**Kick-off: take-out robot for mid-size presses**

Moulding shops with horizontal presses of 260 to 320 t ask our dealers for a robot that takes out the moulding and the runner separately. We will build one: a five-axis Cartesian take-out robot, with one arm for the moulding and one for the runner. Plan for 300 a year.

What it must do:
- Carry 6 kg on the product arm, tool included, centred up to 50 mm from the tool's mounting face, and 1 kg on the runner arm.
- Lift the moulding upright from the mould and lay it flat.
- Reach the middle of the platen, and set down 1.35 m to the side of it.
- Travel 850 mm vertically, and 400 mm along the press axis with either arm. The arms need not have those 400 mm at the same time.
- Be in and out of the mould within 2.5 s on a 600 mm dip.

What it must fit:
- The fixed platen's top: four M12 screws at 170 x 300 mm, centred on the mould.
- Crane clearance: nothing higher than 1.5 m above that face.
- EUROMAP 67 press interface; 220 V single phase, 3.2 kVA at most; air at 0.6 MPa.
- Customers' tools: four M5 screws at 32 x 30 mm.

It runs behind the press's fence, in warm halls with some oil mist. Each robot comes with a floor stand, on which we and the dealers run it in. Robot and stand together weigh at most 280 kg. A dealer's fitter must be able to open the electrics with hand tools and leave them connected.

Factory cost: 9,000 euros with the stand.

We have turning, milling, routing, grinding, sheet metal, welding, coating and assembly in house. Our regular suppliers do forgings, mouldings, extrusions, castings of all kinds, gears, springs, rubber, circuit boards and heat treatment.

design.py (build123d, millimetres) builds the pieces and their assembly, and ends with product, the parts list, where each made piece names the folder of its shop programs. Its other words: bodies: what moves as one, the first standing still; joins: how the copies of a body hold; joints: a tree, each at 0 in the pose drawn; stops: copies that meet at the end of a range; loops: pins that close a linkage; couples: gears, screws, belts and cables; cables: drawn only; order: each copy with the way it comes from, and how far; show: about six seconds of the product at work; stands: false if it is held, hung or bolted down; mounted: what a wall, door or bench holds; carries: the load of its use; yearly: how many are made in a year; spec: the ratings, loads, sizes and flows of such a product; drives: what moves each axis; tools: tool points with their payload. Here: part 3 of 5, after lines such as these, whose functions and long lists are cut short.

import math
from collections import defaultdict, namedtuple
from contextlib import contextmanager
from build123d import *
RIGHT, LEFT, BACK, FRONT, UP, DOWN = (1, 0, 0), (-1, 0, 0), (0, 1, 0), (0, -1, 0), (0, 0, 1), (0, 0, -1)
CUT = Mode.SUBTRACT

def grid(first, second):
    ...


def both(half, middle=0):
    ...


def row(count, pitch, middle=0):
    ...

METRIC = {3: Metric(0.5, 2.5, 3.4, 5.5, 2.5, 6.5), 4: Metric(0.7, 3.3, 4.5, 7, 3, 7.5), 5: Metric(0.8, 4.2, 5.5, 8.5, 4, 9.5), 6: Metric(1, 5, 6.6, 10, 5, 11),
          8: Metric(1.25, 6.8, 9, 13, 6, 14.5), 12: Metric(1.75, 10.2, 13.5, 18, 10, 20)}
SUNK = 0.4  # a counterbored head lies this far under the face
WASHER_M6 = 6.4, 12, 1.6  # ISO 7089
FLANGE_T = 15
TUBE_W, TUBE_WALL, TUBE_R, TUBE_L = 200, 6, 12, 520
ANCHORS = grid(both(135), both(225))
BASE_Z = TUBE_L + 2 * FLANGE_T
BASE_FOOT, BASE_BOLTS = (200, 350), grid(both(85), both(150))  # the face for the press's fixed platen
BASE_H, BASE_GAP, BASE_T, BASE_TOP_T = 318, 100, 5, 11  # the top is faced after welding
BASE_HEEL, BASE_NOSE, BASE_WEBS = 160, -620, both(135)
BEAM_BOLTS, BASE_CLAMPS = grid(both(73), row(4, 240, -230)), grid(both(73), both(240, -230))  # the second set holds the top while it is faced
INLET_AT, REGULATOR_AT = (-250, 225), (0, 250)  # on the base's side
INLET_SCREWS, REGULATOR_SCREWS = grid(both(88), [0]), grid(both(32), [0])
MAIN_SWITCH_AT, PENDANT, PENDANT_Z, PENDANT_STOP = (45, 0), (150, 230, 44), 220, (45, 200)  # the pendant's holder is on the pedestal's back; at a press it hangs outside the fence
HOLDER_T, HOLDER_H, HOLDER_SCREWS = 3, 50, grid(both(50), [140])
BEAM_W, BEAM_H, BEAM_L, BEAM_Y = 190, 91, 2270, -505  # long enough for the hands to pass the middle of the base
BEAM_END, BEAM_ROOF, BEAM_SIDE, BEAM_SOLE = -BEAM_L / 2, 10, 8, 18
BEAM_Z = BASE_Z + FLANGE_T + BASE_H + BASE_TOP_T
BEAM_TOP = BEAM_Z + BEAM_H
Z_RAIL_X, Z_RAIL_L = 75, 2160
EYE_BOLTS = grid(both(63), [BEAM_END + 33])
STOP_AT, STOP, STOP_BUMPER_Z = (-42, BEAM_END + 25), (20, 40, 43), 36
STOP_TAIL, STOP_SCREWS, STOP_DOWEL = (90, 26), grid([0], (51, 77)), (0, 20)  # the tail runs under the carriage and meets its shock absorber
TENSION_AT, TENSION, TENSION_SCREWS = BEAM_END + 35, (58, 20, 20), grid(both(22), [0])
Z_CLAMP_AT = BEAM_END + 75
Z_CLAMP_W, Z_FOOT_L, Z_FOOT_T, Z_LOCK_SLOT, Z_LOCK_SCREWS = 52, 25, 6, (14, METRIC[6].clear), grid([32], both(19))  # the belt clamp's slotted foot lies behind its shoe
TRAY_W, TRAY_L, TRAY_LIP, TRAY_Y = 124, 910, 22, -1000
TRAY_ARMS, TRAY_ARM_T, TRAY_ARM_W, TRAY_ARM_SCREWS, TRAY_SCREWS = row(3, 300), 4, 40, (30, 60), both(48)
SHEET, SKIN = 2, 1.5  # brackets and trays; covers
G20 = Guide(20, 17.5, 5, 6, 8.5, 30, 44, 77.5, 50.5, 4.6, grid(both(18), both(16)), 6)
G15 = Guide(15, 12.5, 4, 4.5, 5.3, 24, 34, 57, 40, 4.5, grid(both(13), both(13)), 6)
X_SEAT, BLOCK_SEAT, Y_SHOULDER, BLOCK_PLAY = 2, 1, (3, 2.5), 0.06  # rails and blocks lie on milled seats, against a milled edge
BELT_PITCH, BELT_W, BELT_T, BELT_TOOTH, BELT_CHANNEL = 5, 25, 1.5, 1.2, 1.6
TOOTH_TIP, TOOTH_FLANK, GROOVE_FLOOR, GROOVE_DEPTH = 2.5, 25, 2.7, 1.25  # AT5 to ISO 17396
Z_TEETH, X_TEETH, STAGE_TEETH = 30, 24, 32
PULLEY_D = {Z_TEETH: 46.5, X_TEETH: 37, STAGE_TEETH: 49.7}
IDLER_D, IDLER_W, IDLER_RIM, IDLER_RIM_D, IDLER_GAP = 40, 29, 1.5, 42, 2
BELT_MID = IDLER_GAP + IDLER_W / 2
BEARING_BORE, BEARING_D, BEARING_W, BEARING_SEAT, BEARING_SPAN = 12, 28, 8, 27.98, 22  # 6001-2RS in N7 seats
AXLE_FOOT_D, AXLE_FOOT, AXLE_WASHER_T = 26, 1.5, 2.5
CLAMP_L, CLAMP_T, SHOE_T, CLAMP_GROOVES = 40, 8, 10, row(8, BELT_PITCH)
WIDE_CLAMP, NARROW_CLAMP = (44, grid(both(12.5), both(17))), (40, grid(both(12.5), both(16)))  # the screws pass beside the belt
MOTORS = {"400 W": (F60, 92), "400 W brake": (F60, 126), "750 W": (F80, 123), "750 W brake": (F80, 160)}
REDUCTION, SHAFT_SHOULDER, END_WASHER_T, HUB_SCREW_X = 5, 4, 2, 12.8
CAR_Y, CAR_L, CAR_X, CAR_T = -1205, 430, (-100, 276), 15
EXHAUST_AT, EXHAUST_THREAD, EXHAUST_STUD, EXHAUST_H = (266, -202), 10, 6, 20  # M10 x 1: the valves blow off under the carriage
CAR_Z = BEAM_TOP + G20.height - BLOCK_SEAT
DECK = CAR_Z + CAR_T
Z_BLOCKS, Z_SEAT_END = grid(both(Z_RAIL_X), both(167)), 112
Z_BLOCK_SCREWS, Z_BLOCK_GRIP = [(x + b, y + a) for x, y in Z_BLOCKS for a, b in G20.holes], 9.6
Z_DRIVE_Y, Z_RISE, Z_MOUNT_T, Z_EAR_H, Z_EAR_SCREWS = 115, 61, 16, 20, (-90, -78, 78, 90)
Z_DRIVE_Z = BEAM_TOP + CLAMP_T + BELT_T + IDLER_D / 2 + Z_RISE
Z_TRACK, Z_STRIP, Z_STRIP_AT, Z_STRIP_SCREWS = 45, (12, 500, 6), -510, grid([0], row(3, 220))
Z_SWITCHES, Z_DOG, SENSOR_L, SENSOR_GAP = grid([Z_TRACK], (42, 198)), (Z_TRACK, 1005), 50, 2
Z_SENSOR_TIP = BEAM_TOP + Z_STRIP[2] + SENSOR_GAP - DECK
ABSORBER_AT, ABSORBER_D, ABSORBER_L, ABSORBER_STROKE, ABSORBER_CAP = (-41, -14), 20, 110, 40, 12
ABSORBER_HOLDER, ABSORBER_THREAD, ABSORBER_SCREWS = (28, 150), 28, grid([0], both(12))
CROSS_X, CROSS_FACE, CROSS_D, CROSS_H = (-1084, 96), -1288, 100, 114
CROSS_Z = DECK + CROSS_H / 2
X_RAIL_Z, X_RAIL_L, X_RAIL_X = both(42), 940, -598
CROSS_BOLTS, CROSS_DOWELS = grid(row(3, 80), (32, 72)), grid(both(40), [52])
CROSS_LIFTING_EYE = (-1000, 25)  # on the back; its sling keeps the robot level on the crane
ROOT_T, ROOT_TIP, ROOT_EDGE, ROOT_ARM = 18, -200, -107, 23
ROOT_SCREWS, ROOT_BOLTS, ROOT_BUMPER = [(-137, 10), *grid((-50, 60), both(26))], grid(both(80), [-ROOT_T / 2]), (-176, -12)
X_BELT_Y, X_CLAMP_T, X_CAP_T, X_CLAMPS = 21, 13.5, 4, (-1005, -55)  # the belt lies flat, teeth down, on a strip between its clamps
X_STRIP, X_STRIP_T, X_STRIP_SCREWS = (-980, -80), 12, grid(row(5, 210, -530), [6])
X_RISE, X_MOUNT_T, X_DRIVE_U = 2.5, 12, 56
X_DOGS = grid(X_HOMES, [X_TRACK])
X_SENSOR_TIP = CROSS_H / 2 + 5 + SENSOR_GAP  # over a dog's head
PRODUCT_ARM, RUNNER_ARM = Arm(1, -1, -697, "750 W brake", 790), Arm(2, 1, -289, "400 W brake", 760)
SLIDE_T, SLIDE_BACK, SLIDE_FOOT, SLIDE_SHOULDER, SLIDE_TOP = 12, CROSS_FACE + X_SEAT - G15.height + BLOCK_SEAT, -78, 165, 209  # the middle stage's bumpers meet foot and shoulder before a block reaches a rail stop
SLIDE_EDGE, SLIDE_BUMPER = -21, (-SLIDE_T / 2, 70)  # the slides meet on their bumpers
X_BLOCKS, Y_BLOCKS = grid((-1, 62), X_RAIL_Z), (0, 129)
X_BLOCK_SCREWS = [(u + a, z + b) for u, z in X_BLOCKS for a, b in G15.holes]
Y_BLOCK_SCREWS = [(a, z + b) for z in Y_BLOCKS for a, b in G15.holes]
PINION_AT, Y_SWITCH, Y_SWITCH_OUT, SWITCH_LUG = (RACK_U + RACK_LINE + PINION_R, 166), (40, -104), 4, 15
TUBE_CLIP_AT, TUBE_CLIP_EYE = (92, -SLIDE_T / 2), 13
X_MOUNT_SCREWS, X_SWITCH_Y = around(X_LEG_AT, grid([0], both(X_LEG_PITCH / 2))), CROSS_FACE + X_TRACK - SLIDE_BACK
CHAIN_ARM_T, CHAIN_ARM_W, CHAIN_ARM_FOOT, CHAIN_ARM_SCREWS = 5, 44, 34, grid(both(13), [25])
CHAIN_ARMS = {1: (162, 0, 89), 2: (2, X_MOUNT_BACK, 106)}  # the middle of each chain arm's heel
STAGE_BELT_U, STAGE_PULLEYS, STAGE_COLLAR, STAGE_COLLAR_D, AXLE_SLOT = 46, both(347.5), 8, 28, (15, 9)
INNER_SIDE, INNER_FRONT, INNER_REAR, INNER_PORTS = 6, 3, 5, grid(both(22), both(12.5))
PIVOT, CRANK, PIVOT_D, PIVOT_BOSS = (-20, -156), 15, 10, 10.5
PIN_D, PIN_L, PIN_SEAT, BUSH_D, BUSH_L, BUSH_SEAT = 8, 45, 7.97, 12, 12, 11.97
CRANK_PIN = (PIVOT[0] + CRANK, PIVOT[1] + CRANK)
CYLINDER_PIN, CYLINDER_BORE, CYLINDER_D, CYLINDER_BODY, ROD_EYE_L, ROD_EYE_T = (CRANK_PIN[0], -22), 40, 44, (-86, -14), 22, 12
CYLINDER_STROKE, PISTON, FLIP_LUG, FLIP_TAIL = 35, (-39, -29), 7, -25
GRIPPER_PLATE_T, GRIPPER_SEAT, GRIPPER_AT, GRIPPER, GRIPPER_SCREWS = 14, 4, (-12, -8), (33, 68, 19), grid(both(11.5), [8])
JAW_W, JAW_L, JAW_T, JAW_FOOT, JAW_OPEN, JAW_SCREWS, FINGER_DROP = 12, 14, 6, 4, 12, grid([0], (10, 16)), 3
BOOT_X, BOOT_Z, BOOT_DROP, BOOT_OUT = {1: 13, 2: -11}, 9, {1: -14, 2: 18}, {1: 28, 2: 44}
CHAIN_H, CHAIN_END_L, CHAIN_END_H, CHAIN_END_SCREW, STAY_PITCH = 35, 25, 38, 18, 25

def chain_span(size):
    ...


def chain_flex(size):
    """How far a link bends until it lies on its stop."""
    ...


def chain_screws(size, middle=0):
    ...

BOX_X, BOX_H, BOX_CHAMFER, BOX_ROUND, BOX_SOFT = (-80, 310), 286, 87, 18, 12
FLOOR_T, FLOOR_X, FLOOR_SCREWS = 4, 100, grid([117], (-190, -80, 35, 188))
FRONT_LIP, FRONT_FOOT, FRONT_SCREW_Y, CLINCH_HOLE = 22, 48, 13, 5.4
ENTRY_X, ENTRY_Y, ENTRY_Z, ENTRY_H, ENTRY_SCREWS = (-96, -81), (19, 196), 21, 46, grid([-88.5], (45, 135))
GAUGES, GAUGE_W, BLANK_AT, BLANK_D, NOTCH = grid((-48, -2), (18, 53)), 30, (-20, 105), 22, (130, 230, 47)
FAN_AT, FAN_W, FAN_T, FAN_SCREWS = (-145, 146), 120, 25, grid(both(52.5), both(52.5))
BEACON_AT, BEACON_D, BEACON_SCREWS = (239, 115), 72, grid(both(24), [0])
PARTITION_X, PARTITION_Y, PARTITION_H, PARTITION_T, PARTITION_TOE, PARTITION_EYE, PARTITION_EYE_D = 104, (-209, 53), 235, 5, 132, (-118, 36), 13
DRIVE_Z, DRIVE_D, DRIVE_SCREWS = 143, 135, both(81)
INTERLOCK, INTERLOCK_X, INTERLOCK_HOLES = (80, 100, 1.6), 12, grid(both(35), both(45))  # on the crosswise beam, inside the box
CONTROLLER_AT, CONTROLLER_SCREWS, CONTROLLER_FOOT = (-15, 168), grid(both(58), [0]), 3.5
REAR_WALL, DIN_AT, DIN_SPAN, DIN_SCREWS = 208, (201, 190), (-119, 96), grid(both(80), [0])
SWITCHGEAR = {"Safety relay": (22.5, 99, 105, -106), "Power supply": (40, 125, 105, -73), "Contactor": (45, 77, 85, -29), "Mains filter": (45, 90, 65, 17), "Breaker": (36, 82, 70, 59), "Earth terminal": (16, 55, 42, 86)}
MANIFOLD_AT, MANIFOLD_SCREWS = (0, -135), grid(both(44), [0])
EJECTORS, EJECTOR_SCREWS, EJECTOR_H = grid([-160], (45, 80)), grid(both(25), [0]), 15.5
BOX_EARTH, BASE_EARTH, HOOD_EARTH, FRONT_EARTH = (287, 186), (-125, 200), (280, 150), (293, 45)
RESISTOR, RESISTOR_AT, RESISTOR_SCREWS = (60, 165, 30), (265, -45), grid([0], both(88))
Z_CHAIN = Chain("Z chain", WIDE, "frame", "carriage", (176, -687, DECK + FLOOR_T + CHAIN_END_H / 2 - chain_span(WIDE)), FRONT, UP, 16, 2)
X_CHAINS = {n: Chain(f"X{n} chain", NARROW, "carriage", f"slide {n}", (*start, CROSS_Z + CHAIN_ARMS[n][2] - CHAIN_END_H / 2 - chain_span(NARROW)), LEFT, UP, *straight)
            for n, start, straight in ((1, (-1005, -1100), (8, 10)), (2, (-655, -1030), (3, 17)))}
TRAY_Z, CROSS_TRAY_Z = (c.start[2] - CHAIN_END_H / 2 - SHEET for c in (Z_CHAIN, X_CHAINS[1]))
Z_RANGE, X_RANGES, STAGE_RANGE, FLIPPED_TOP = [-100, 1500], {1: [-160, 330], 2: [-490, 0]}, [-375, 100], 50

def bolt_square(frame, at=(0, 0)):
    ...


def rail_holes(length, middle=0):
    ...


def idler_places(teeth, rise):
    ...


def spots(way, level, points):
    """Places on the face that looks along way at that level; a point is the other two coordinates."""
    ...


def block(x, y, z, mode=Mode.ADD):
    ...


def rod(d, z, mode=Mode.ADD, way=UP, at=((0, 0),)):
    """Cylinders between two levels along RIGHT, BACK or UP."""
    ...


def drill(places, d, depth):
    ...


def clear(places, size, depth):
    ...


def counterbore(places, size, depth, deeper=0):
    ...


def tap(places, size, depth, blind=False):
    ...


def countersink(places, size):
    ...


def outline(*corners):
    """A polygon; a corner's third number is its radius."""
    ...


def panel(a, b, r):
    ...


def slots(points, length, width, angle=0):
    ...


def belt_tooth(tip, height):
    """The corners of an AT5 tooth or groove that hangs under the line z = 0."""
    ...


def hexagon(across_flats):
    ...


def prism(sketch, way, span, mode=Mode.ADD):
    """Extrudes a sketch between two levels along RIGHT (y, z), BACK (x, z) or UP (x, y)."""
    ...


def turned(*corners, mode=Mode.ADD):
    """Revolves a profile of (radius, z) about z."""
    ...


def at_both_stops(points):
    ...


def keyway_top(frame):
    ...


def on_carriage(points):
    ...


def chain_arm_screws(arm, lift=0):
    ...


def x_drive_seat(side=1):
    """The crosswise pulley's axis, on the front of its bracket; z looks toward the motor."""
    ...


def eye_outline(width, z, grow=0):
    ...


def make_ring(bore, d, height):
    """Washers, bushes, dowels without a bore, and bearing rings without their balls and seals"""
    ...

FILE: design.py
def make_e_clip():
    with BuildPart() as p:
        add(make_ring(8, 16, 1))
        block((0, 8), both(3.3), (0, 1), CUT)
    return p.part


def make_spacer(size, across_flats, length, stud):
    with BuildPart() as p:
        prism(hexagon(across_flats), UP, (0, length))
        rod(size, (-stud, 0))
        rod(size, (length - 2 * size, length), CUT)
    return p.part


def make_clinch_nut():
    with BuildPart() as p:
        turned((2, -0.9), (CLINCH_HOLE / 2, -0.9), (CLINCH_HOLE / 2, 0), (3.95, 0), (3.95, 2), (2, 2))
    return p.part


def make_grommet(eye):
    """Lines an opening in the front wall of an inner stage."""
    with BuildPart() as p:
        for grow, y in (2, (-1, 0)), (0, (0, INNER_FRONT)), (0.5, (INNER_FRONT, INNER_FRONT + 1)), (-0.8, (-1, INNER_FRONT + 1)):
            prism(eye_outline(eye, 0, grow), BACK, y, CUT if grow < 0 else Mode.ADD)
    return p.part


def make_tube_grommet():
    r, t = PARTITION_EYE_D / 2, PARTITION_T
    with BuildPart() as p:
        turned((r - 2, 1.5), (r + 2, 1.5), (r + 2, 0), (r, 0), (r, -t), (r + 0.5, -t), (r - 0.5, -t - 1.5), (r - 2, -t - 1.5))
    return p.part


def make_tube_clip():
    with BuildPart() as p:
        prism(outline((-5, 0), (33, 0), (33, 23, 4), (8, 23, 4), (8, 4), (-5, 4)), BACK, both(5))
        prism(panel((11, 30), both(7.5, TUBE_CLIP_EYE), 2), BACK, both(5), CUT)
        clear(spots(DOWN, 0, [(0, 0)]), 4, 4)
    return p.part


def make_cable_entry():
    """Grips the looms of both arms; its slit rubber inserts are left off"""
    with BuildPart() as p:
        prism(panel(ENTRY_Y, (0, ENTRY_H), 2), RIGHT, ENTRY_X)
        for chain in X_CHAINS.values():
            prism(panel(both(15.5, chain.start[1] - CAR_Y), both(12, ENTRY_Z), 3), RIGHT, ENTRY_X, CUT)
        counterbore(spots(UP, ENTRY_H, ENTRY_SCREWS), 5, ENTRY_H)
    return p.part


def make_earth_stud(thread):
    with BuildPart() as p:
        rod(4, (-thread, 12))
        rod(9, (0, 2))
        prism(hexagon(7), UP, (2, 8))
    return p.part


def make_eye_bolt():
    with BuildPart() as p:
        turned((0, -13), (4, -13), (4, 0), (10, 0), (10, 3), (5, 7), (0, 7))
        with Locations(Pos(0, 0, 20) * Rot(0, 90, 0)):
            Torus(14, 4)
    return p.part


def make_bumper():
    with BuildPart() as p:
        turned((0, -8), (2.5, -8), (2.5, 0), (8, 0), (8, 15, 2), (0, 15))
    return p.part


def make_absorber():
    """Its rod comes out at z = 0."""
    with BuildPart() as p:
        turned((0, -ABSORBER_L), (ABSORBER_D / 2, -ABSORBER_L), (ABSORBER_D / 2, 0), (3.03, 0), (3.03, -20), (7.03, -20), (7.03, -30 - ABSORBER_STROKE), (0, -30 - ABSORBER_STROKE))
    return p.part


def make_absorber_rod():
    tip = ABSORBER_STROKE + ABSORBER_CAP
    with BuildPart() as p:
        turned((0, -30), (7, -30), (7, -20), (3, -20), (3, ABSORBER_STROKE), (8.5, ABSORBER_STROKE), (8.5, tip, 1), (0, tip))
    return p.part


def make_cable_tie():
    with BuildPart() as p:
        prism(panel(both(10.5), both(7.5), 4), UP, both(1.5))
        block((-14.5, -10), both(2.5), both(2.5))
        prism(panel(both(9.7), both(6.7), 3.2), UP, both(2.5), CUT)
    return p.part


def make_rail_stop():
    with BuildPart() as p:
        turned((2.2, 0), (10, 0), (10, 12, 1), (4, 12), (4, 4), (2.2, 4))
    return p.part


def rail_section(g, play=0):
    w, h = g.rail_w / 2 + play, g.rail_h
    half = [(w, 0), (w, 0.35 * h), (w - 2, 0.5 * h), (w - 2, 0.62 * h), (w, 0.77 * h), (w, h - 1), (w - 1, h + play)]
    return outline(*half, *[(-y, z) for y, z in half[::-1]])


def make_rail(g, length):
    with BuildPart() as p:
        prism(rail_section(g), RIGHT, both(length / 2))
        holes = spots(UP, g.rail_h, grid(rail_holes(length), [0]))
        drill(holes, g.hole, g.rail_h)
        drill(holes, METRIC[g.screw].seat, g.sink)
    return p.part


def make_guide_block(g, with_caps):
    with BuildPart() as p:
        block(both(g.body / 2), both(g.width / 2), (g.under, g.height))
        if with_caps:
            block(both(g.length / 2), both(g.width / 2 - 0.5), (g.under, g.height - 0.5))
        prism(rail_section(g, 0.04), RIGHT, both(g.length), CUT)
        tap(spots(UP, g.height, g.holes), g.screw, g.thread)
    return p.part


def make_block_cap(g):
    """Ball return, wiper and grease nipple."""
    with BuildPart() as p:
        prism(panel(both(g.width / 2), (g.under, g.height - 0.5), 2), RIGHT, (g.body / 2, g.length / 2))
        prism(rail_section(g, 0.04), RIGHT, both(g.length), CUT)
        rod(6, (g.length / 2, g.length / 2 + 7), way=RIGHT, at=[(0, g.height - 6)])
    return p.part


def make_belt(span):
    """An open belt along x with its teeth under z = 0; its clamps are span apart. It is drawn straight on where a drive lifts it"""
    end = (span + CLAMP_L) / 2
    teeth = [(x + a, z) for x in row(round(span / BELT_PITCH) + len(CLAMP_GROOVES), BELT_PITCH) for a, z in belt_tooth(TOOTH_TIP, BELT_TOOTH)]
    with BuildPart() as p:
        prism(outline((-end, 0), *teeth, (end, 0), (end, BELT_T), (-end, BELT_T)), BACK, both(BELT_W / 2))
    return p.part


def make_belt_wrap(teeth, rise):
    """The stretch of the open belt that the idlers lift over the pulley; it travels with the drive. Its teeth are left off"""
    r, idlers = PULLEY_D[teeth] / 2, idler_places(teeth, rise)
    with BuildPart() as p:
        with BuildSketch():
            with Locations(*idlers):
                Circle(IDLER_D / 2 + BELT_T)
                Circle(IDLER_D / 2, mode=CUT)
            with Locations((0, -rise)):
                Rectangle(2 * idlers[1][0] - 6, IDLER_D / 2 - 0.05, align=(Align.CENTER, Align.MAX), mode=Mode.INTERSECT)
            with Locations(*grid(both(r + BELT_T / 2), [-rise / 2])):
                Rectangle(BELT_T, rise)
        extrude(amount=BELT_W / 2, both=True)
        with BuildSketch(Plane.XZ):
            with Locations((r + BELT_T / 2, 0)):
                Rectangle(BELT_T, BELT_W)
        revolve(axis=Axis.Z, revolution_arc=180)
    return p.part


def make_doubling_belt():
    """Its teeth are left off"""
    d, span = PULLEY_D[STAGE_TEETH], 2 * STAGE_PULLEYS[1]
    with BuildPart() as p:
        prism(slots([(0, 0)], span + d + 2 * BELT_T, d + 2 * BELT_T, 90), RIGHT, both(BELT_W / 2))
        prism(slots([(0, 0)], span + d, d, 90), RIGHT, both(BELT_W / 2), CUT)
    return p.part


def hub_screw(f, level=3):
    return spots(BACK, level, [(HUB_SCREW_X, f.length - 16)])


def make_reducer(f):
    square = panel(both(f.flange / 2), both(f.flange / 2), 4)
    with BuildPart() as p:
        prism(square, UP, (0, 12))
        rod(f.flange - 2, (0, f.length))
        prism(square, UP, (f.length - 28, f.length))
        rod(f.pilot - 0.04, (-3, 0))
        turned((0, -3), (f.shaft / 2 + 2.55, -3), (f.shaft / 2 + 2.55, 19.9), (f.pilot / 2 - 4, 19.9), (f.pilot / 2 - 4, f.length - 38), (18, f.length - 38), (18, f.length - 4), (f.pilot / 2, f.length - 4), (f.pilot / 2, f.length), (0, f.length), mode=CUT)
        tap(spots(DOWN, 0, bolt_square(f)) + spots(UP, f.length, bolt_square(f)), f.screw, 12)
        drill(hub_screw(f, f.flange / 2), 8, f.flange / 2)
    return p.part


def key_shape(f):
    return slots([(0, -f.shaft_l / 2 - 2)], f.shaft_l - 10, f.key, 90)


def make_reducer_output(f):
    """Planet carrier and shaft."""
    with BuildPart() as p:
        turned((0, -f.shaft_l), (f.shaft / 2 - 0.01, -f.shaft_l), (f.shaft / 2 - 0.01, -SHAFT_SHOULDER), (f.shaft / 2 + 2.5, -SHAFT_SHOULDER), (f.shaft / 2 + 2.5, 20), (f.pilot / 2 - 5, 20), (f.pilot / 2 - 5, f.length - 38.1), (7, f.length - 38.1), (7, 26), (0, 26))
        prism(key_shape(f), RIGHT, (keyway_top(f) - 0.3 - f.key, f.shaft), CUT)
        tap(spots(DOWN, -f.shaft_l, [(0, 0)]), f.screw, 14)
    return p.part


def make_key(f):
    with BuildPart() as p:
        prism(key_shape(f), RIGHT, (keyway_top(f) - 0.3 - f.key, keyway_top(f) - 0.3))
    return p.part

def make_reducer_input(f):
    """Sun gear and slit clamping hub."""
    with BuildPart() as p:
        turned((0, 27), (6.5, 27), (6.5, f.length - 37), (17, f.length - 37), (17, f.length - 6), (f.motor_shaft / 2, f.length - 6), (f.motor_shaft / 2, f.length - 31), (0, f.length - 31))
        block((0, 17), both(0.5), (f.length - 26, f.length), CUT)
        drill(hub_screw(f, 18), METRIC[4].head + 0.2, 15)
        clear(hub_screw(f), 4, 3)
        tap(hub_screw(f, 0), 4, 14)
    return p.part


def motor_plugs(f, length):
    """Where the power lead and the encoder lead leave a motor."""
    return (0, f.flange / 2 + 12, length - 48), (0, f.flange / 2 + 12, length - 14)


def make_motor(f, length):
    h, c = f.flange / 2, bolt_square(f)[-1][0] - f.screw - 0.5
    with BuildPart() as p:
        prism(panel(both(h), both(h), 4), UP, (0, 8))
        prism(outline((h, -c), (h, c), (c, c, 4), (c, h), (-c, h), (-c, c, 4), (-h, c), (-h, -c), (-c, -c, 4), (-c, -h), (c, -h), (c, -c, 4)), UP, (8, length - 28))
        turned((0, length - 28), (h - 3, length - 28), (h - 3, length, 3), (0, length))  # encoder
        rod(f.pilot - 0.04, (-3, 0))
        for _, y, z in motor_plugs(f, length):
            block(both(9), (h - 8, y), both(9, z))
        turned((0, -3), (f.motor_shaft / 2 + 0.05, -3), (f.motor_shaft / 2 + 0.05, 15.9), (h / 2 + 1, 15.9), (h / 2 + 1, 70.1), (0, 70.1), mode=CUT)
        clear(spots(UP, 8, bolt_square(f)), f.screw, 8)
    return p.part


def make_rotor(f):
    with BuildPart() as p:
        rod(f.motor_shaft, (-30, 16))
        rod(f.flange / 2, (16, 70))
    return p.part


def chain_joint(size, x, pins):
    """One end of a link: pins on inner cheeks, or outer cheeks with their eyes."""
    for way in (-1, 1):
        y = [way * (size.width / 2 - step) for step in (6, 3.1, 2.9, 1.5, 0)]
        rod(18.4, (y[1], y[4]) if pins else (y[0] - way * 0.2, y[2]), CUT, BACK, [(x, 0)])
        rod(18, (y[0], y[1]) if pins else (y[2], y[4]), Mode.ADD, BACK, [(x, 0)])
        rod(6 if pins else 6.2, (y[1], y[3]) if pins else (y[2], y[4]), Mode.ADD if pins else CUT, BACK, [(x, 0)])


def make_chain_link(size):
    """Runs along x and bends toward +z."""
    h, w, pitch, relief = CHAIN_H / 2, size.width / 2, size.pitch, CHAIN_H / 2 * math.tan(math.radians(chain_flex(size) / 2)) + 0.2
    with BuildPart() as p:
        prism(outline((0.6, -h), (pitch - 0.6, -h), (pitch - 0.2, 0), (pitch - relief, h), (relief, h), (0.2, 0)), BACK, both(w))
        block((0, pitch), both(w - 6), both(h), CUT)
        for x, z in grid(row(pitch // STAY_PITCH, STAY_PITCH, pitch / 2), ((-h, 2.5 - h), (h - 2.5, h))):
            block(both(7, x), both(w - 6), z)
        chain_joint(size, 0, True)
        chain_joint(size, pitch, False)
    return p.part


def make_chain_end(size, way):
    """A pivoting end bracket that lies toward way along x, with two threaded inserts."""
    h, w, relief = CHAIN_END_H / 2, size.width / 2, 13
    with BuildPart() as p:
        prism(outline((way * relief, -h), (way * CHAIN_END_L, -h), (way * CHAIN_END_L, h), (way * relief, h), (way * 0.2, 0)), BACK, both(w))
        block(both(CHAIN_END_L), both(w - 10), both(h - 4), CUT)
        block(both(11), both(w - 6), both(h - 4), CUT)
        chain_joint(size, 0, way > 0)
        tap(spots(UP, h, grid([way * CHAIN_END_SCREW], chain_screws(size))), 4, CHAIN_END_H)
    return p.part


CYLINDER_PORTS, REED_SWITCHES = (-22, -78), (-34, -64)


def make_wrist_cylinder():
    spare = CYLINDER_STROKE / 2 - CRANK
    with BuildPart() as p:
        turned((0, CYLINDER_BODY[0]), (CYLINDER_D / 2, CYLINDER_BODY[0], 2), (CYLINDER_D / 2, CYLINDER_BODY[1], 2), (0, CYLINDER_BODY[1]))
        prism(outline((-7.5, CYLINDER_BODY[1]), (7.5, CYLINDER_BODY[1]), (7.5, 7.5, 7), (-7.5, 7.5, 7)), BACK, both(ROD_EYE_T / 2))
        rod(9, (CYLINDER_BORE / 2, CYLINDER_D / 2 + 7), way=RIGHT, at=grid([0], CYLINDER_PORTS))  # flow controls
        drill(spots(BACK, ROD_EYE_T / 2, [(0, 0)]), PIN_D + 0.06, ROD_EYE_T)
        rod(CYLINDER_BORE, (PISTON[0] - 2 * CRANK - spare, PISTON[1] + spare), CUT)
        rod(12.1, (CYLINDER_BODY[0], -70), CUT)
        for z in REED_SWITCHES:
            block((-8, -3), (-CYLINDER_D / 2 - 1.4, -CYLINDER_BORE / 2), both(11, z))
    return p.part


def make_piston_rod():
    shoulder = CRANK_PIN[1] + ROD_EYE_L - CYLINDER_PIN[1]
    with BuildPart() as p:
        turned((0, shoulder - 9), (4, shoulder - 9), (4, shoulder), (6, shoulder), (6, PISTON[0]), *grid([CYLINDER_BORE / 2 - 0.05], PISTON), (0, PISTON[1]))
    return p.part


def finger_section(play=0):
    half = [(4 + play, -FINGER_DROP), (4 + play, 2 - play), (6 + play, 2 - play), (6 + play, 6 + play)]
    return outline(*half, *[(-x, z) for x, z in half[::-1]])


def make_gripper():
    with BuildPart() as p:
        prism(panel(both(GRIPPER[0] / 2), (0, GRIPPER[2]), 1), BACK, both(GRIPPER[1] / 2))
        prism(finger_section(0.04), BACK, both(GRIPPER[1] / 2), CUT)
        counterbore(spots(DOWN, 0, GRIPPER_SCREWS), 4, GRIPPER[2])
    return p.part


def make_finger():
    with BuildPart() as p:
        prism(finger_section(), BACK, (0, 20))
        tap(spots(DOWN, -FINGER_DROP, JAW_SCREWS), 3, 6)
    return p.part


def make_fitting():
    with BuildPart() as p:
        prism(hexagon(10), UP, (0, 6))
        rod(10, (6, 16))
        turned((0, -12), (2, -12), (2.5, -9), (2.1, -9), (2.1, -6), (3, -6), (3, 0), (0, 0))
        rod(3, (-12, 16), CUT)
    return p.part


def make_exhaust_union():
    with BuildPart() as p:
        prism(hexagon(14), UP, (0, EXHAUST_H / 2))
        rod(14, (EXHAUST_H / 2, EXHAUST_H))
        rod(EXHAUST_THREAD, (-EXHAUST_STUD, 0))
        rod(6, (-EXHAUST_STUD, EXHAUST_H), CUT)
    return p.part


def make_silencer():
    with BuildPart() as p:
        prism(hexagon(13), UP, (0, 8))
        rod(EXHAUST_THREAD, (-EXHAUST_STUD, 0))
        rod(6, (-EXHAUST_STUD, 8), CUT)
    return p.part


def make_silencer_cap():
    """Porous plastic."""
    with BuildPart() as p:
        turned((3, 8), (7, 8), (7, 20, 3), (0, 20), (0, 17), (3, 17))
    return p.part


def make_hand_plug(n):
    """A round plug in its dust boot, on a post with an M3 stud at the origin."""
    with BuildPart() as boot:
        turned((0, -24), (10, -24, 3), (16, -14, 10), (16, -1), (17.5, -1), (17.5, 2), (16, 2), (15, 14, 10), (6, 23), (0, 23))
    with BuildPart() as p:
        with Locations((0, -BOOT_OUT[n], -BOOT_DROP[n])):
            add(boot.part)
        rod(9, (2 - BOOT_OUT[n], 0), way=BACK)
        rod(3, (0, 5), way=BACK)
    return p.part


def make_proximity_switch(length):
    with BuildPart() as p:
        rod(12, (0, length))
    return p.part


DRIVE_PLUGS, CONTROLLER_PLUGS = {"link": -63, "motor": -40, "encoder": -15, "mains": 15, "safe": 38, "bus": 60}, row(5, 20)


def make_servo_drive(width):
    """Its back lies on z = 0; y is upright."""
    with BuildPart() as p:
        block(both(width / 2), both(87), (0, 4))
        block(both(width / 2), both(74), (0, DRIVE_D))
        for z in row(8, 12, 60):
            block((width / 2 - 10, width / 2), both(74), both(4, z), CUT)
        for y in DRIVE_PLUGS.values():
            block(both(12), both(10, y), (DRIVE_D, DRIVE_D + 10))
        clear(spots(UP, 4, grid([0], DRIVE_SCREWS)), 4, 4)
    return p.part


def footed_case(size, screws, screw, foot=2):
    """A case on z = 0 with a foot for its two screws."""
    reach = [max(half / 2, max(abs(s[k]) for s in screws) + screw + 1) for k, half in enumerate(size[:2])]
    block(both(reach[0]), both(reach[1]), (0, foot))
    prism(panel(both(size[0] / 2), both(size[1] / 2), 2), UP, (0, size[2]))
    clear(spots(UP, foot, screws), screw, foot)


def make_controller():
    with BuildPart() as p:
        footed_case((104, 86, 28), CONTROLLER_SCREWS, 4, CONTROLLER_FOOT)
        for x in CONTROLLER_PLUGS:
            block(both(8, x), (20, 34), (28, 34))
    return p.part


def make_braking_resistor():
    with BuildPart() as p:
        footed_case(RESISTOR, RESISTOR_SCREWS, 4)
    return p.part


VALVES = row(5, 15)


def make_valve_manifold():
    with BuildPart() as p:
        footed_case((76, 54, 22), MANIFOLD_SCREWS, 5, 4)
        for x in VALVES:
            block(both(7, x), both(27), (22, 48))
            block(both(6.5, x), (8, 27), (48, 66))
    return p.part


def make_ejector():
    with BuildPart() as p:
        block(both(32), both(11), (0, EJECTOR_H))
        rod(14, (32, 50), way=RIGHT, at=[(0, 8)])
        clear(spots(UP, EJECTOR_H, EJECTOR_SCREWS), 4, EJECTOR_H)
    return p.part


def make_din_rail():
    """EN 60715 top hat, 35 x 7.5."""
    half = [(13.5, 0), (13.5, 6.5), (17.5, 6.5), (17.5, 7.5), (12.5, 7.5), (12.5, 1)]
    with BuildPart() as p:
        prism(outline(*half, *[(-y, z) for y, z in half[::-1]]), RIGHT, DIN_SPAN)
        clear(spots(UP, 1, DIN_SCREWS), 4, 1)
    return p.part


def make_switchgear(name):
    w, h, d, _ = SWITCHGEAR[name]
    half = [(17.5, 7.5), (17.5, 6.5), (17, 6.5), (17.5, 3), (h / 2, 3), (h / 2, d - 14), (22, d - 14), (22, d)]
    with BuildPart() as p:
        prism(outline(*half, *[(-y, z) for y, z in half[::-1]]), RIGHT, both(w / 2))
    return p.part


def make_pressure_switch():
    h = GAUGE_W / 2
    with BuildPart() as p:
        prism(panel(both(h + 1.5), both(h + 1.5), 1), UP, (0, 3))
        block(both(h - 0.1), both(h - 0.1), (-28, 0))
        prism(outline((-h - 0.5, -SKIN), (0.1 - h, -8), (h - 0.1, -8), (h + 0.5, -SKIN)), BACK, both(5))
        block(both(12), (-5, 12), (2, 3), CUT)
        for x in row(3, 9):
            block(both(3, x), (-12.5, -9), (3, 4))
    return p.part


def make_switch_display():
    with BuildPart() as p:
        block(both(12), (-5, 12), (2, 2.8))
    return p.part


def make_blanking_plug():
    r = BLANK_D / 2
    with BuildPart() as p:
        turned((0, 1.5), (r, 1.5), (r + 1, 0), (r - 0.1, 0), (r - 0.1, -SKIN), (r + 0.4, -SKIN), (r - 0.5, -7), (r - 1.3, -7), (r - 1.3, 0), (0, 0))
    return p.part


def make_fan():
    with BuildPart() as p:
        prism(panel(both(FAN_W / 2), both(FAN_W / 2), 5), UP, (-FAN_T, 0))
        rod(FAN_W - 6, (-FAN_T, 0), CUT)
        rod(42, (-FAN_T, -2))
        with PolarLocations(38, 7):
            with Locations(Pos(0, 0, -13) * Rot(35, 0, 0)):
                Box(40, 22, 1.5)
        tap(spots(UP, 0, FAN_SCREWS), 4, FAN_T)
    return p.part


def make_fan_guard(t):
    with BuildPart() as p:
        prism(panel(both(FAN_W / 2), both(FAN_W / 2), 5), UP, (0, t))
        for y in row(11, 8.5):
            block(both(46), both(2.75, y), (0, t), CUT)
        (counterbore if t > 4 else clear)(spots(UP, t, FAN_SCREWS), 4, t)
    return p.part


def make_beacon_base():
    with BuildPart() as p:
        rod(BEACON_D - 6, (0, 18))
        rod(12, (-8, 0))
        tap(spots(DOWN, 0, BEACON_SCREWS), 4, 12)
    return p.part


def make_beacon_lens():
    r = BEACON_D / 2
    with BuildPart() as p:
        turned((r - 4, 18), (r, 18), (r - 1, 50, 4), (0, 59), (0, 56), (r - 4, 47))
        with Locations((0, 0, 36)), PolarLocations(r + 0.4, 24):  # flutes
            Cylinder(1.8, 36, mode=CUT)
    return p.part


INLET_GLANDS, CHAIN_GLANDS = row(3, 28), grid((-36, -16, 16, 36), [45])


def make_inlet_box():
    """Terminal box with glands for mains, press interface and pendant and a hole for the main switch; x runs along the base and z away from it."""
    with BuildPart() as p:
        footed_case((160, 100, 70), INLET_SCREWS, 5, 4)
        block(both(77), both(47), (4, 67), CUT)
        rod(20, (-68, -49), way=BACK, at=grid(INLET_GLANDS, [40]))
        rod(18, (-98, -79), way=RIGHT, at=CHAIN_GLANDS)
        rod(22, (60, 70), CUT, at=[MAIN_SWITCH_AT])
    return p.part


def make_main_switch():
    with BuildPart() as p:
        turned((0, -40), (11, -40), (11, 0), (24, 0), (24, 12, 2), (0, 12))
        prism(slots([(0, 0)], 42, 10), UP, (12, 30))
        rod(6, both(6), CUT, BACK, [(12, 21)])  # for a padlock
    return p.part


def make_pendant():
    """Its back lies on z = 0 and its foot on y = 0."""
    w, h, t = PENDANT
    with BuildPart() as p:
        prism(panel(both(w / 2), (0, h), 14), UP, (0, t))
        prism(panel(both(w / 2 - 5), (5, h - 5), 9), UP, (5, t - 12), CUT)
        block(both(60), (75, 170), (t - 1, t), CUT)
        rod(14, (t, t + 1), at=grid(row(5, 25), [HOLDER_H + 2]))
        rod(22, (t - 40, t), CUT, at=[PENDANT_STOP])
    return p.part


def make_pendant_holder():
    half, deep = PENDANT[0] / 2 + 0.5, HOLDER_T + PENDANT[2] + 1.5
    with BuildPart() as p:
        prism(panel(both(half + HOLDER_T), (-HOLDER_T, HOLDER_SCREWS[0][1] + 12), 3), UP, (0, HOLDER_T))
        prism(panel(both(half + HOLDER_T), (-HOLDER_T, HOLDER_H), 2), UP, (HOLDER_T, deep + HOLDER_T))
        block(both(half), (0, HOLDER_H), (HOLDER_T, deep), CUT)
        block(both(10), (-HOLDER_T, HOLDER_H), (HOLDER_T, deep + HOLDER_T), CUT)  # for the lead
        countersink(spots(UP, HOLDER_T, HOLDER_SCREWS), 4)
    return p.part


def make_stop_button():
    with BuildPart() as p:
        turned((0, -40), (11, -40), (11, 0), (15, 0), (15, 10), (9, 10), (9, 18), (20, 18), (20, 30, 6), (0, 30))
    return p.part


def make_filter_regulator():
    with BuildPart() as p:
        footed_case((50, 40, 56), REGULATOR_SCREWS, 5, 4)
        rod(38, (-105, -20), way=BACK, at=[(0, 32)])
        rod(30, (20, 48), way=BACK, at=[(0, 32)])
        rod(38, (56, 70))
    return p.part


# ---------------------------------------------------------------- assembly: each copy's place, body, joins and turn in the order

PLACES, BODIES = defaultdict(list), defaultdict(list)
ORDER, JOINS, JOINTS, STOPS, LOOPS, COUPLES, DRIVEN = [], [], [], [], [], [], []


def frame(origin, x, z):
    return Plane(origin, x_dir=x, z_dir=z).location


def axis_of(place):
    return Plane(place).z_dir


def on(base, places, side=1):
    """Places of a piece that stands at base; side -1 mirrors them first."""
    flip = lambda v: Vector(side * v.X, v.Y, v.Z)
    return [base * frame(flip(p.origin), flip(p.x_dir), flip(p.z_dir)) for p in map(Plane, places)]


def plain(vector):
    return [round(v, 3) + 0.0 for v in vector]


def copy_of(piece, place, body):
    PLACES[piece].append(place)
    BODIES[body].append(f"{piece}-{len(PLACES[piece])}")
    return BODIES[body][-1]


def step(names, way, travel):
    ORDER.append({"put": names, **({"in_place": way} if isinstance(way, str) else {"path": [plain(w) for w in way]} if isinstance(way, list) else {"from": plain(way), "travel": travel})})
    return names


def put(piece, place, body, way=None, travel=60):
    """One copy, which comes along its own z unless a way is given."""
    return put_all(piece, [place], body, way, travel)[0]


def put_all(piece, places, body, way=None, travel=60):
    return step([copy_of(piece, p, body) for p in places], way or axis_of(places[0]), travel)


def put_unit(parts, way, travel=60):
    return step([copy_of(*part) for part in parts], way, travel)


def screws(size, length, places, body, kind="Screw", sunk=False, lift=0, way=None):
    """Those without a lock nut go in with medium thread locker."""
    return put_all(f"{kind} M{size}x{length}", [p * Pos(0, 0, lift - sunk * (size + SUNK)) for p in places], body, way, length + size + 2)


def join(names, other, how):
    JOINS.extend([name, other, how] for name in names)


def joint(name, kind, parent, child, at, axis, **words):
    JOINTS.append({"name": name, "type": kind, "on": parent, "moves": child, "at": plain(at), "axis": plain(axis), **words})


@contextmanager
def built_aside(name, way, travel):
    first = len(ORDER)
    yield
    ORDER[first:] = [{"group": name, "steps": ORDER[first:]}]
    step(["@" + name], way, travel)


BEAM, CARRIAGE, BOX, CROSS = Pos(0, BEAM_Y, BEAM_Z), Pos(0, CAR_Y, CAR_Z), Pos(0, CAR_Y, DECK), Pos(0, CROSS_FACE, CROSS_Z)
BEAM_ENDS = BEAM, BEAM * Rot(0, 0, 180)
BASE = Pos(0, 0, BASE_Z + FLANGE_T)
INLET, REGULATOR = on(BASE, spots(RIGHT, BASE_GAP / 2 + BASE_T, [INLET_AT, REGULATOR_AT]))
Z_MOUNT = frame((BELT_MID, CAR_Y + Z_DRIVE_Y, Z_DRIVE_Z), BACK, RIGHT)
BELT_BED = CROSS * Pos(0, X_BELT_Y, CROSS_H / 2)
HOLDER = frame((0, TUBE_W / 2, FLANGE_T + PENDANT_Z), LEFT, BACK)
INTERLOCK_SEAT = CROSS * Pos(INTERLOCK_X, CROSS_D / 2, CROSS_H / 2)
DIN_RAIL = on(BOX, spots(FRONT, REAR_WALL - FLOOR_T, [DIN_AT]))[0]
BASE_STUD, BOX_STUD = on(BASE, spots(RIGHT, BASE_GAP / 2 + BASE_T, [BASE_EARTH])) + on(BOX, spots(UP, FLOOR_T, [BOX_EARTH]))
HOOD_STUD, FRONT_STUD = on(BOX, spots(DOWN, BOX_H - SKIN, [HOOD_EARTH]) + spots(BACK, SKIN - CAR_L / 2, [FRONT_EARTH]))
MOTOR_AT = {}
# N rated, N peak and mm/s. The servo drives of Z and X limit their torque to what the belt's teeth in mesh bear.
RATINGS = {"Z": (450, 800, 1500), "X1": (300, 600, 1200), "X2": (300, 600, 1200), "Y1": (450, 1350, 1500), "Y2": (240, 720, 1500)}


def fit_gearmotor(axis, motor, face, body):
    """Reducer and motor on a mount; face is where the reducer's flange lies."""
    f, out, t = MOTORS[motor][0], axis_of(face), Z_MOUNT_T if axis == "Z" else X_MOUNT_T
    wheel, rotor, MOTOR_AT[axis] = f"{axis} wheel", f"{axis} rotor", (face * Pos(0, 0, f.length), motor)
    _, carrier, sun = put_unit([(f"Reducer {f.flange}", face, body), (f"Reducer {f.flange} output", face, wheel), (f"Reducer {f.flange} input", face, rotor)], out)
    screws(f.screw, t + 4, on(face, spots(DOWN, -t, bolt_square(f))), body, sunk=True)
    by = put_unit([(f"Motor {motor}", MOTOR_AT[axis][0], body), (f"Rotor {motor}", MOTOR_AT[axis][0], rotor)], out)
    screws(f.screw, 16, on(face, spots(UP, f.length + 8, bolt_square(f))), body)
    put_all("Screw M4x10", on(face, hub_screw(f)), rotor, travel=f.flange / 2 + 8)
    join([sun], by[1], "clamp")
    for name in wheel, rotor:
        joint(name, "hinge", body, name, face.position, out)
    COUPLES.append({"follows": rotor, "drive": wheel, "ratio": REDUCTION, "between": [sun, carrier], "unit": True})
    DRIVEN.append({"joint": axis, "by": by, **dict(zip(("rated", "peak", "speed"), RATINGS[axis])), "brake": "brake" in motor})


def fit_wheel(axis, piece, f, face):
    body, way, floor = f"{axis} wheel", -axis_of(face), on(face, spots(DOWN, -f.shaft_l - 0.5, [(0, 0)]))
    put(f"Key {f.key}", face, body, [Plane(face).x_dir * 5, way * 50])
    wheel = put(piece, face, body, way, 45)
    put(f"End washer {f.washer}", floor[0], body, travel=20)
    screws(f.screw, 12, floor, body, "Button screw", lift=END_WASHER_T)
    return wheel


def fit_roller(name, piece, axle_piece, gap, foot, body, length):
    """An idler or stage pulley on two bearings, on an axle that stands at foot."""
    out, at = axis_of(foot), foot * Pos(0, 0, gap)
    with built_aside(name, out, 40):
        roller = put(piece, at, name)
        for z, way in (0, -out), (BEARING_SPAN - BEARING_W, out):
            rings = put_unit([("Bearing outer ring", at * Pos(0, 0, z), name), ("Bearing inner ring", at * Pos(0, 0, z), body)], way, 30)
            join(rings[:1], roller, "press")
            if z == 0:
                put("Bearing spacer", at * Pos(0, 0, BEARING_W), body, travel=30)
        if piece == "Stage pulley":
            for z, way in (0, -out), (IDLER_W - IDLER_RIM, out):
                join([put("Pulley flange", at * Pos(0, 0, z), name, way, 10)], roller, "press")
        put(axle_piece, foot, body, -out)
    put("Axle washer", at * Pos(0, 0, BEARING_SPAN), body, travel=20)
    screws(8, length, [at], body, "Button screw", lift=BEARING_SPAN + AXLE_WASHER_T)
    joint(name, "hinge", body, name, at.position, out)
    return roller


def fit_belt_drive(axis, motor, piece, teeth, rise, mount, t, body, turn=0):
    """Pulley and idlers of a drive that works along an open belt; turn swings the motor's plugs aside."""
    face = mount * Pos(0, 0, t) * Rot(0, 0, turn)
    fit_gearmotor(axis, motor, face, body)
    wheels = {f"{axis} wheel": fit_wheel(axis, piece, MOTORS[motor][0], face)}
    for k, foot in enumerate(on(mount, spots(DOWN, 0, idler_places(teeth, rise))), 1):
        wheels[f"{axis} idler {k}"] = fit_roller(f"{axis} idler {k}", "Idler", "Idler axle", IDLER_GAP, foot, body, 40)
    return wheels


def wrap_belt(axis, belt, piece, teeth, mount, body, wheels):
    """The wheels roll on the belt as their slide moves."""
    wrap, ((driver, pulley), *idlers) = copy_of(piece, mount * Pos(0, 0, -BELT_MID), body), wheels.items()
    COUPLES[:0] = [{"follows": driver, "drive": axis, "ratio": round(sum(Plane(mount).x_dir)) * 360 / (teeth * BELT_PITCH), "between": [pulley, wrap], "friction": True},
                   *[{"follows": name, "drive": axis, "between": [idler, belt], "friction": True} for name, idler in idlers]]
    return wrap


def chain_links(chain):
    """The place of each link, and last of the moving end."""
    along, across, at, places = Vector(chain.along), Vector(chain.across), Vector(chain.start), []
    for k in range(chain.first + chain.size.bent + chain.last):
        turn = math.pi * min(max(k + 1 - chain.first, 0) / chain.size.bent, 1)
        way = along * math.cos(turn) + across * math.sin(turn)
        places.append(frame(at, way, across * math.cos(turn) - along * math.sin(turn)))
        at += way * chain.size.pitch
    return places


def chain_bend(chain, k, rolled=0):
    """The angle at pin k once the bend has rolled on by so many links, whole or half."""
    size, pin = chain.size, k - chain.first - rolled
    if rolled % 1:
        tight = 2 * math.degrees(math.asin(size.pitch / chain_span(size)))
        return round(tight if 0 < pin < size.bent - 1 else (90 - tight * (size.bent - 1) / 2) * (-1 < pin < size.bent), 2)
    return 180 / size.bent * (0 <= pin < size.bent)


def fit_chain(chain, *mountings):
    """A mounting is the side of the end that lies on its bracket, the bracket's thickness, the screws' length and, if they lie deep, their way in."""
    *links, last = chain_links(chain)
    name, axis, parent = chain.size.name, Vector(chain.along).cross(Vector(chain.across)), chain.fixed
    for (end, at, body, way), (side, t, length, *path) in zip((("fixed", links[0], chain.fixed, -1), ("moving", last, chain.moving, 1)), mountings):
        put(f"{name} {end} end", at, body, chain.along)
        screws(4, length, on(at, spots((0, 0, side), side * (CHAIN_END_H / 2 + t), grid([way * CHAIN_END_SCREW], chain_screws(chain.size)))), body, "Button screw", way=path)
    for k, at in enumerate(links):
        put(f"{name} link", at, f"{chain.name} {k}", "opened")  # the links are clipped together first and laid in as one chain
        joint(f"{chain.name} {k}", "hinge", parent, f"{chain.name} {k}", at.position, axis, range=[limit - chain_bend(chain, k) for limit in (chain.size.sag, chain_flex(chain.size))], limp=True)
        parent = f"{chain.name} {k}"
    LOOPS.append({"between": [parent, chain.moving], "at": plain(last.position), "axis": plain(axis)})


def fit_clinch_nuts(sheet, places, body):
    """The places lie on the face from which the screws come."""
    join([put("Clinch nut M4", at * Pos(0, 0, -SKIN) * Rot(180, 0, 0), body, travel=5) for at in places], sheet, "press")


def fit_rail(piece, g, length, at, body, screw_l):
    put(piece, at, body)
    screws(g.screw, screw_l, on(at, spots(UP, g.rail_h - g.sink, grid(rail_holes(length), [0]))), body, "Rail screw")


def assemble_stand():
    body = "frame"
    foot = put("Pedestal foot", Pos(), body)
    tube = put("Pedestal tube", Pos(0, 0, FLANGE_T), body)
    join([foot, put("Pedestal top", Pos(0, 0, FLANGE_T + TUBE_L), body)], tube, "weld")  # MAG fillets
    anchors = spots(UP, FLANGE_T, ANCHORS)
    put_all("Floor anchor", [p * Pos(0, 0, -FLANGE_T) for p in anchors], body)
    put_all("Washer M12", anchors, body)
    put_all("Nut M12", [p * Pos(0, 0, 2.5) for p in anchors], body)
    with built_aside("base", UP, 60):
        foot = put("Base foot", Pos(0, 0, BASE_Z), body)
        webs = put_all("Base web", [BASE * Pos(0, y, 0) for y in BASE_WEBS], body)
        sides = [put("Base side", BASE * Pos(x, 0, 0), body, way) for x, way in ((-BASE_GAP / 2 - BASE_T, LEFT), (BASE_GAP / 2, RIGHT))]
        join(webs + sides, foot, "weld")
        for side in sides:
            join(webs, side, "weld")
        join(webs + sides, put("Base top", BASE * Pos(0, 0, BASE_H), body), "weld")
    screws(12, 30, on(BASE, spots(UP, 0, BASE_BOLTS)), body)
    put("Traverse beam", BEAM, body)
    screws(12, 30, spots(DOWN, BEAM_Z - BASE_TOP_T, BEAM_BOLTS), body)
    put_unit([("Inlet box", INLET, body), ("Main switch", INLET * Pos(*MAIN_SWITCH_AT, 70), body)], RIGHT)
    holder = put("Pendant holder", HOLDER, body)
    screws(4, 12, on(HOLDER, spots(UP, HOLDER_T, HOLDER_SCREWS)), body, "Countersunk screw")
    pendant = HOLDER * Pos(0, 0, HOLDER_T)
    join(put_unit([("Pendant", pendant, body), ("Stop button", pendant * Pos(*PENDANT_STOP, PENDANT[2]), body)], [Vector(0, 0, HOLDER_H + 1), Vector(0, 200, 0)])[:1], holder, "rests")
    put("Filter regulator", REGULATOR, body)
    put("Earth stud", BASE_STUD, body)
    screws(5, 10, on(INLET, spots(UP, 4, INLET_SCREWS)) + on(REGULATOR, spots(UP, 4, REGULATOR_SCREWS)), body)
    arms = [Pos(BEAM_W / 2, TRAY_Y + y, BEAM_Z) for y in TRAY_ARMS]
    put_all("Tray arm", arms, body, RIGHT)
    screws(5, 12, [p for at in arms for p in on(at, spots(RIGHT, TRAY_ARM_T, grid([0], TRAY_ARM_SCREWS)))], body)
    tray = Pos(Z_CHAIN.start[0], TRAY_Y, TRAY_Z)
    put("Traverse tray", tray, body)
    screws(4, 8, on(tray, spots(UP, SHEET, grid(TRAY_SCREWS, TRAY_ARMS))), body, "Button screw")
    for x in both(Z_RAIL_X):
        fit_rail("Z rail", G20, Z_RAIL_L, frame((x, BEAM_Y, BEAM_TOP), BACK, UP), body, 20)
    screws(6, 10, on(BEAM, spots(UP, BEAM_H, [Z_DOG])), body)
    strip = BEAM * Pos(Z_TRACK, Z_STRIP_AT, BEAM_H)
    put("Sensor strip", strip, body)
    screws(4, 12, on(strip, spots(UP, Z_STRIP[2], Z_STRIP_SCREWS)), body, "Countersunk screw")
    for x, y in Z_BLOCKS[::-1]:
        at = frame((x, CAR_Y + y, BEAM_TOP), BACK, UP)
        put_unit([("Z block", at, "carriage"), ("Z block cap", at, "carriage"), ("Z block cap", at * Rot(0, 0, 180), "carriage")], FRONT, 700)


def fit_absorbers():
    """Their caps lie flush with the ends of the carriage plate."""
    body, holder = "carriage", CARRIAGE * Pos(ABSORBER_AT[0], 0, ABSORBER_AT[1])
    with built_aside("absorbers", DOWN, 60):
        put("Absorber holder", holder, body)
        for name, way in ("near absorber", FRONT), ("far absorber", BACK):
            at, face = (on(holder, spots(way, way[1] * y, [(0, 0)]))[0] for y in (CAR_L / 2 - ABSORBER_CAP - ABSORBER_STROKE, ABSORBER_HOLDER[1] / 2))
            put_unit([("Shock absorber", at, body), ("Absorber rod", at, name)], way)
            put("Absorber nut", face, body, travel=CAR_L / 2)
            joint(name, "slide", body, name, at.position, -Vector(way), range=[0, ABSORBER_STROKE], holds_by="load")
    screws(8, 30, on(holder, spots(DOWN, -ABSORBER_HOLDER[0] / 2, ABSORBER_SCREWS)), body, sunk=True)


def assemble_carriage():
    body = "carriage"
    with built_aside("carriage", UP, 60):
        plate = put("Carriage plate", CARRIAGE, body)
        join(put_all("Dowel 10x24", on(CARRIAGE, spots(UP, 0, on_carriage(CROSS_DOWELS))), body), plate, "press")  # down to the press's table
        put("Crosswise beam", CROSS, body)
        for z in X_RAIL_Z:
            fit_rail("X rail", G15, X_RAIL_L, CROSS * frame((X_RAIL_X, X_SEAT, z), RIGHT, FRONT), body, 16)
        put("Root bracket", CROSS, body, FRONT)
        screws(8, 20, on(CROSS, spots(FRONT, -ROOT_T, ROOT_SCREWS)), body, sunk=True)
        screws(8, 20, on(CARRIAGE, spots(DOWN, 0, on_carriage(CROSS_BOLTS + ROOT_BOLTS))), body, sunk=True)
        fit_absorbers()
    screws(5, 14, on(CARRIAGE, spots(UP, Z_BLOCK_GRIP, Z_BLOCK_SCREWS)), body)
    joint("Z", "slide", "frame", body, (0, CAR_Y, BEAM_TOP + 10), BACK, range=Z_RANGE)
    put_all("Orange bumper", on(CROSS, spots(FRONT, -ROOT_T, [ROOT_BUMPER])), body)
    screws(5, 8, on(CROSS, spots(UP, CROSS_H / 2, X_DOGS)), body)
    put("X belt strip", BELT_BED, body)
    screws(4, 20, on(BELT_BED, spots(UP, X_STRIP_T, X_STRIP_SCREWS)), body, "Countersunk screw")
    put_all("Eye bolt", on(CROSS, spots(BACK, CROSS_D, [CROSS_LIFTING_EYE])), body)
    put_all("Proximity switch", on(BOX, spots(UP, Z_SENSOR_TIP, Z_SWITCHES)), body)
    put_all("Lock nut M12", on(BOX, spots(UP, 0, Z_SWITCHES)), body)
    with built_aside("Z drive", UP, 100):
        put("Z motor mount", Z_MOUNT, body)
        wheels = fit_belt_drive("Z", "750 W", "Z pulley", Z_TEETH, Z_RISE, Z_MOUNT, Z_MOUNT_T, body)
    screws(6, 30, on(Z_MOUNT, spots(BACK, DECK - Z_DRIVE_Z + Z_EAR_H, grid(Z_EAR_SCREWS, [Z_MOUNT_T / 2]))), body)
    clamps = [end * frame((0, Z_CLAMP_AT, BEAM_H + CLAMP_T), BACK, UP) for end in BEAM_ENDS]
    put_all("Z belt clamp", clamps, "frame")
    belt = copy_of("Z belt", frame((0, BEAM_Y, BEAM_TOP + CLAMP_T), BACK, UP), "frame")
    step([belt, wrap_belt("Z", belt, "Z belt wrap", Z_TEETH, Z_MOUNT, body, wheels)], "threaded", 0)
    for end, clamp in zip(BEAM_ENDS, clamps):
        put("Z belt shoe", clamp * Pos(0, 0, BELT_T), "frame")
        screws(4, 18, on(clamp, spots(UP, BELT_T + SHOE_T, WIDE_CLAMP[1])), "frame")
        tension = end * Pos(0, TENSION_AT, BEAM_H)
        put("Tension block", tension, "frame")
        screws(6, 30, on(tension, spots(UP, TENSION[2], TENSION_SCREWS)), "frame")
        put_all("Thin nut M6", on(clamp, spots(LEFT, -CLAMP_L / 2, [(0, BELT_T + SHOE_T / 2)])), "frame", UP)
        screws(6, 40, on(tension, spots(FRONT, -TENSION[1] / 2, [(0, CLAMP_T + BELT_T + SHOE_T / 2)])), "frame")
        locks = on(clamp, spots(UP, Z_FOOT_T - CLAMP_T, Z_LOCK_SCREWS))
        put_all("Washer M6", locks, "frame")
        screws(6, 20, locks, "frame", lift=WASHER_M6[2])
        put_all("Eye bolt", on(end, spots(UP, BEAM_H, EYE_BOLTS)), "frame")
    for name, at, turn in zip(("near stop", "far stop"), at_both_stops([(0, 0)]), (0, 180)):
        stop = BEAM * Pos(*at, BEAM_H) * Rot(0, 0, turn)
        with built_aside(name, UP, 60):
            stop_block = put("Stop block", stop, "frame")
            join([put("Dowel 10x24", stop * Pos(*STOP_DOWEL, -BEAM_ROOF), "frame", DOWN)], stop_block, "press")
        screws(8, 30, on(stop, spots(UP, STOP_TAIL[1], STOP_SCREWS)), "frame", sunk=True)
        put_all("Bumper", on(stop, spots(BACK, STOP[1], [(0, STOP_BUMPER_Z)])), "frame", travel=20)


def slide_of(arm):
    return Pos(arm.x, SLIDE_BACK, CROSS_Z)

def x_mount(arm):
    return slide_of(arm) * x_drive_seat(arm.side)


def home_sensor(arm):
    return slide_of(arm) * Pos(arm.side * CHAIN_ARMS[arm.n][0], X_SWITCH_Y, X_SENSOR_TIP)


def y_face(arm):
    return frame((arm.x + arm.side * PINION_AT[0], SLIDE_BACK, CROSS_Z + PINION_AT[1]), LEFT, BACK)


def assemble_slide(arm):
    n, body, slide = arm.n, f"slide {arm.n}", slide_of(arm)
    at = lambda way, level, points: on(slide, spots(way, level, points), arm.side)
    joint(f"X{n}", "slide", "carriage", body, (arm.x, CROSS_FACE - 6, CROSS_Z), RIGHT, range=X_RANGES[n])
    with built_aside(body, LEFT, arm.x - CROSS_X[0] + 200):
        put(f"Y{n} slide", slide, body)
        put_all("Bumper", at(LEFT, SLIDE_EDGE, [SLIDE_BUMPER]), body, travel=20)
        put_all("Guide block", at(FRONT, G15.height - BLOCK_SEAT, X_BLOCKS), body, BACK)
        screws(4, 10, at(FRONT, BLOCK_SEAT - SLIDE_T, X_BLOCK_SCREWS), body, sunk=True)  # those of the lower blocks are tightened once the slide is on its rails
        put_all("Guide block", [slide * frame((0, BLOCK_SEAT - SLIDE_T - G15.height, z), UP, BACK) for z in Y_BLOCKS], body, FRONT)
        screws(4, 12, at(BACK, 0, Y_BLOCK_SCREWS), body, sunk=True)
        put_all("Short proximity switch", at(BACK, -SLIDE_T - Y_SWITCH_OUT, [Y_SWITCH]), body)
        put_all("Lock nut M12", at(BACK, 0, [Y_SWITCH]), body)
        fit_gearmotor(f"Y{n}", arm.motor, y_face(arm), body)
        with built_aside(f"X{n} drive", [Vector(0, 1, 0), Vector(-arm.side * 150, 0, 0)], 0):
            put(f"X{n} motor bracket", slide, body)
            wheels = fit_belt_drive(f"X{n}", "400 W", "X pulley", X_TEETH, X_RISE, x_mount(arm), X_MOUNT_T, body, -90 * (arm is PRODUCT_ARM))
        screws(8, 30, at(FRONT, -SLIDE_T, X_MOUNT_SCREWS), body, "Countersunk screw")
        put(f"X{n} chain arm", slide, body, BACK)
        screws(5, 12, on(slide, chain_arm_screws(arm, CHAIN_ARM_T), arm.side), body)
        put("Proximity switch", home_sensor(arm), body, DOWN)
        put_all("Lock nut M12", at(DOWN, CHAIN_ARMS[n][2], [(CHAIN_ARMS[n][0], X_SWITCH_Y)]), body)
        put_all("Tube clip", at(UP, SLIDE_TOP, [TUBE_CLIP_AT]), body)
        screws(4, 10, at(UP, SLIDE_TOP, [TUBE_CLIP_AT]), body, "Button screw", lift=4)
    return wheels
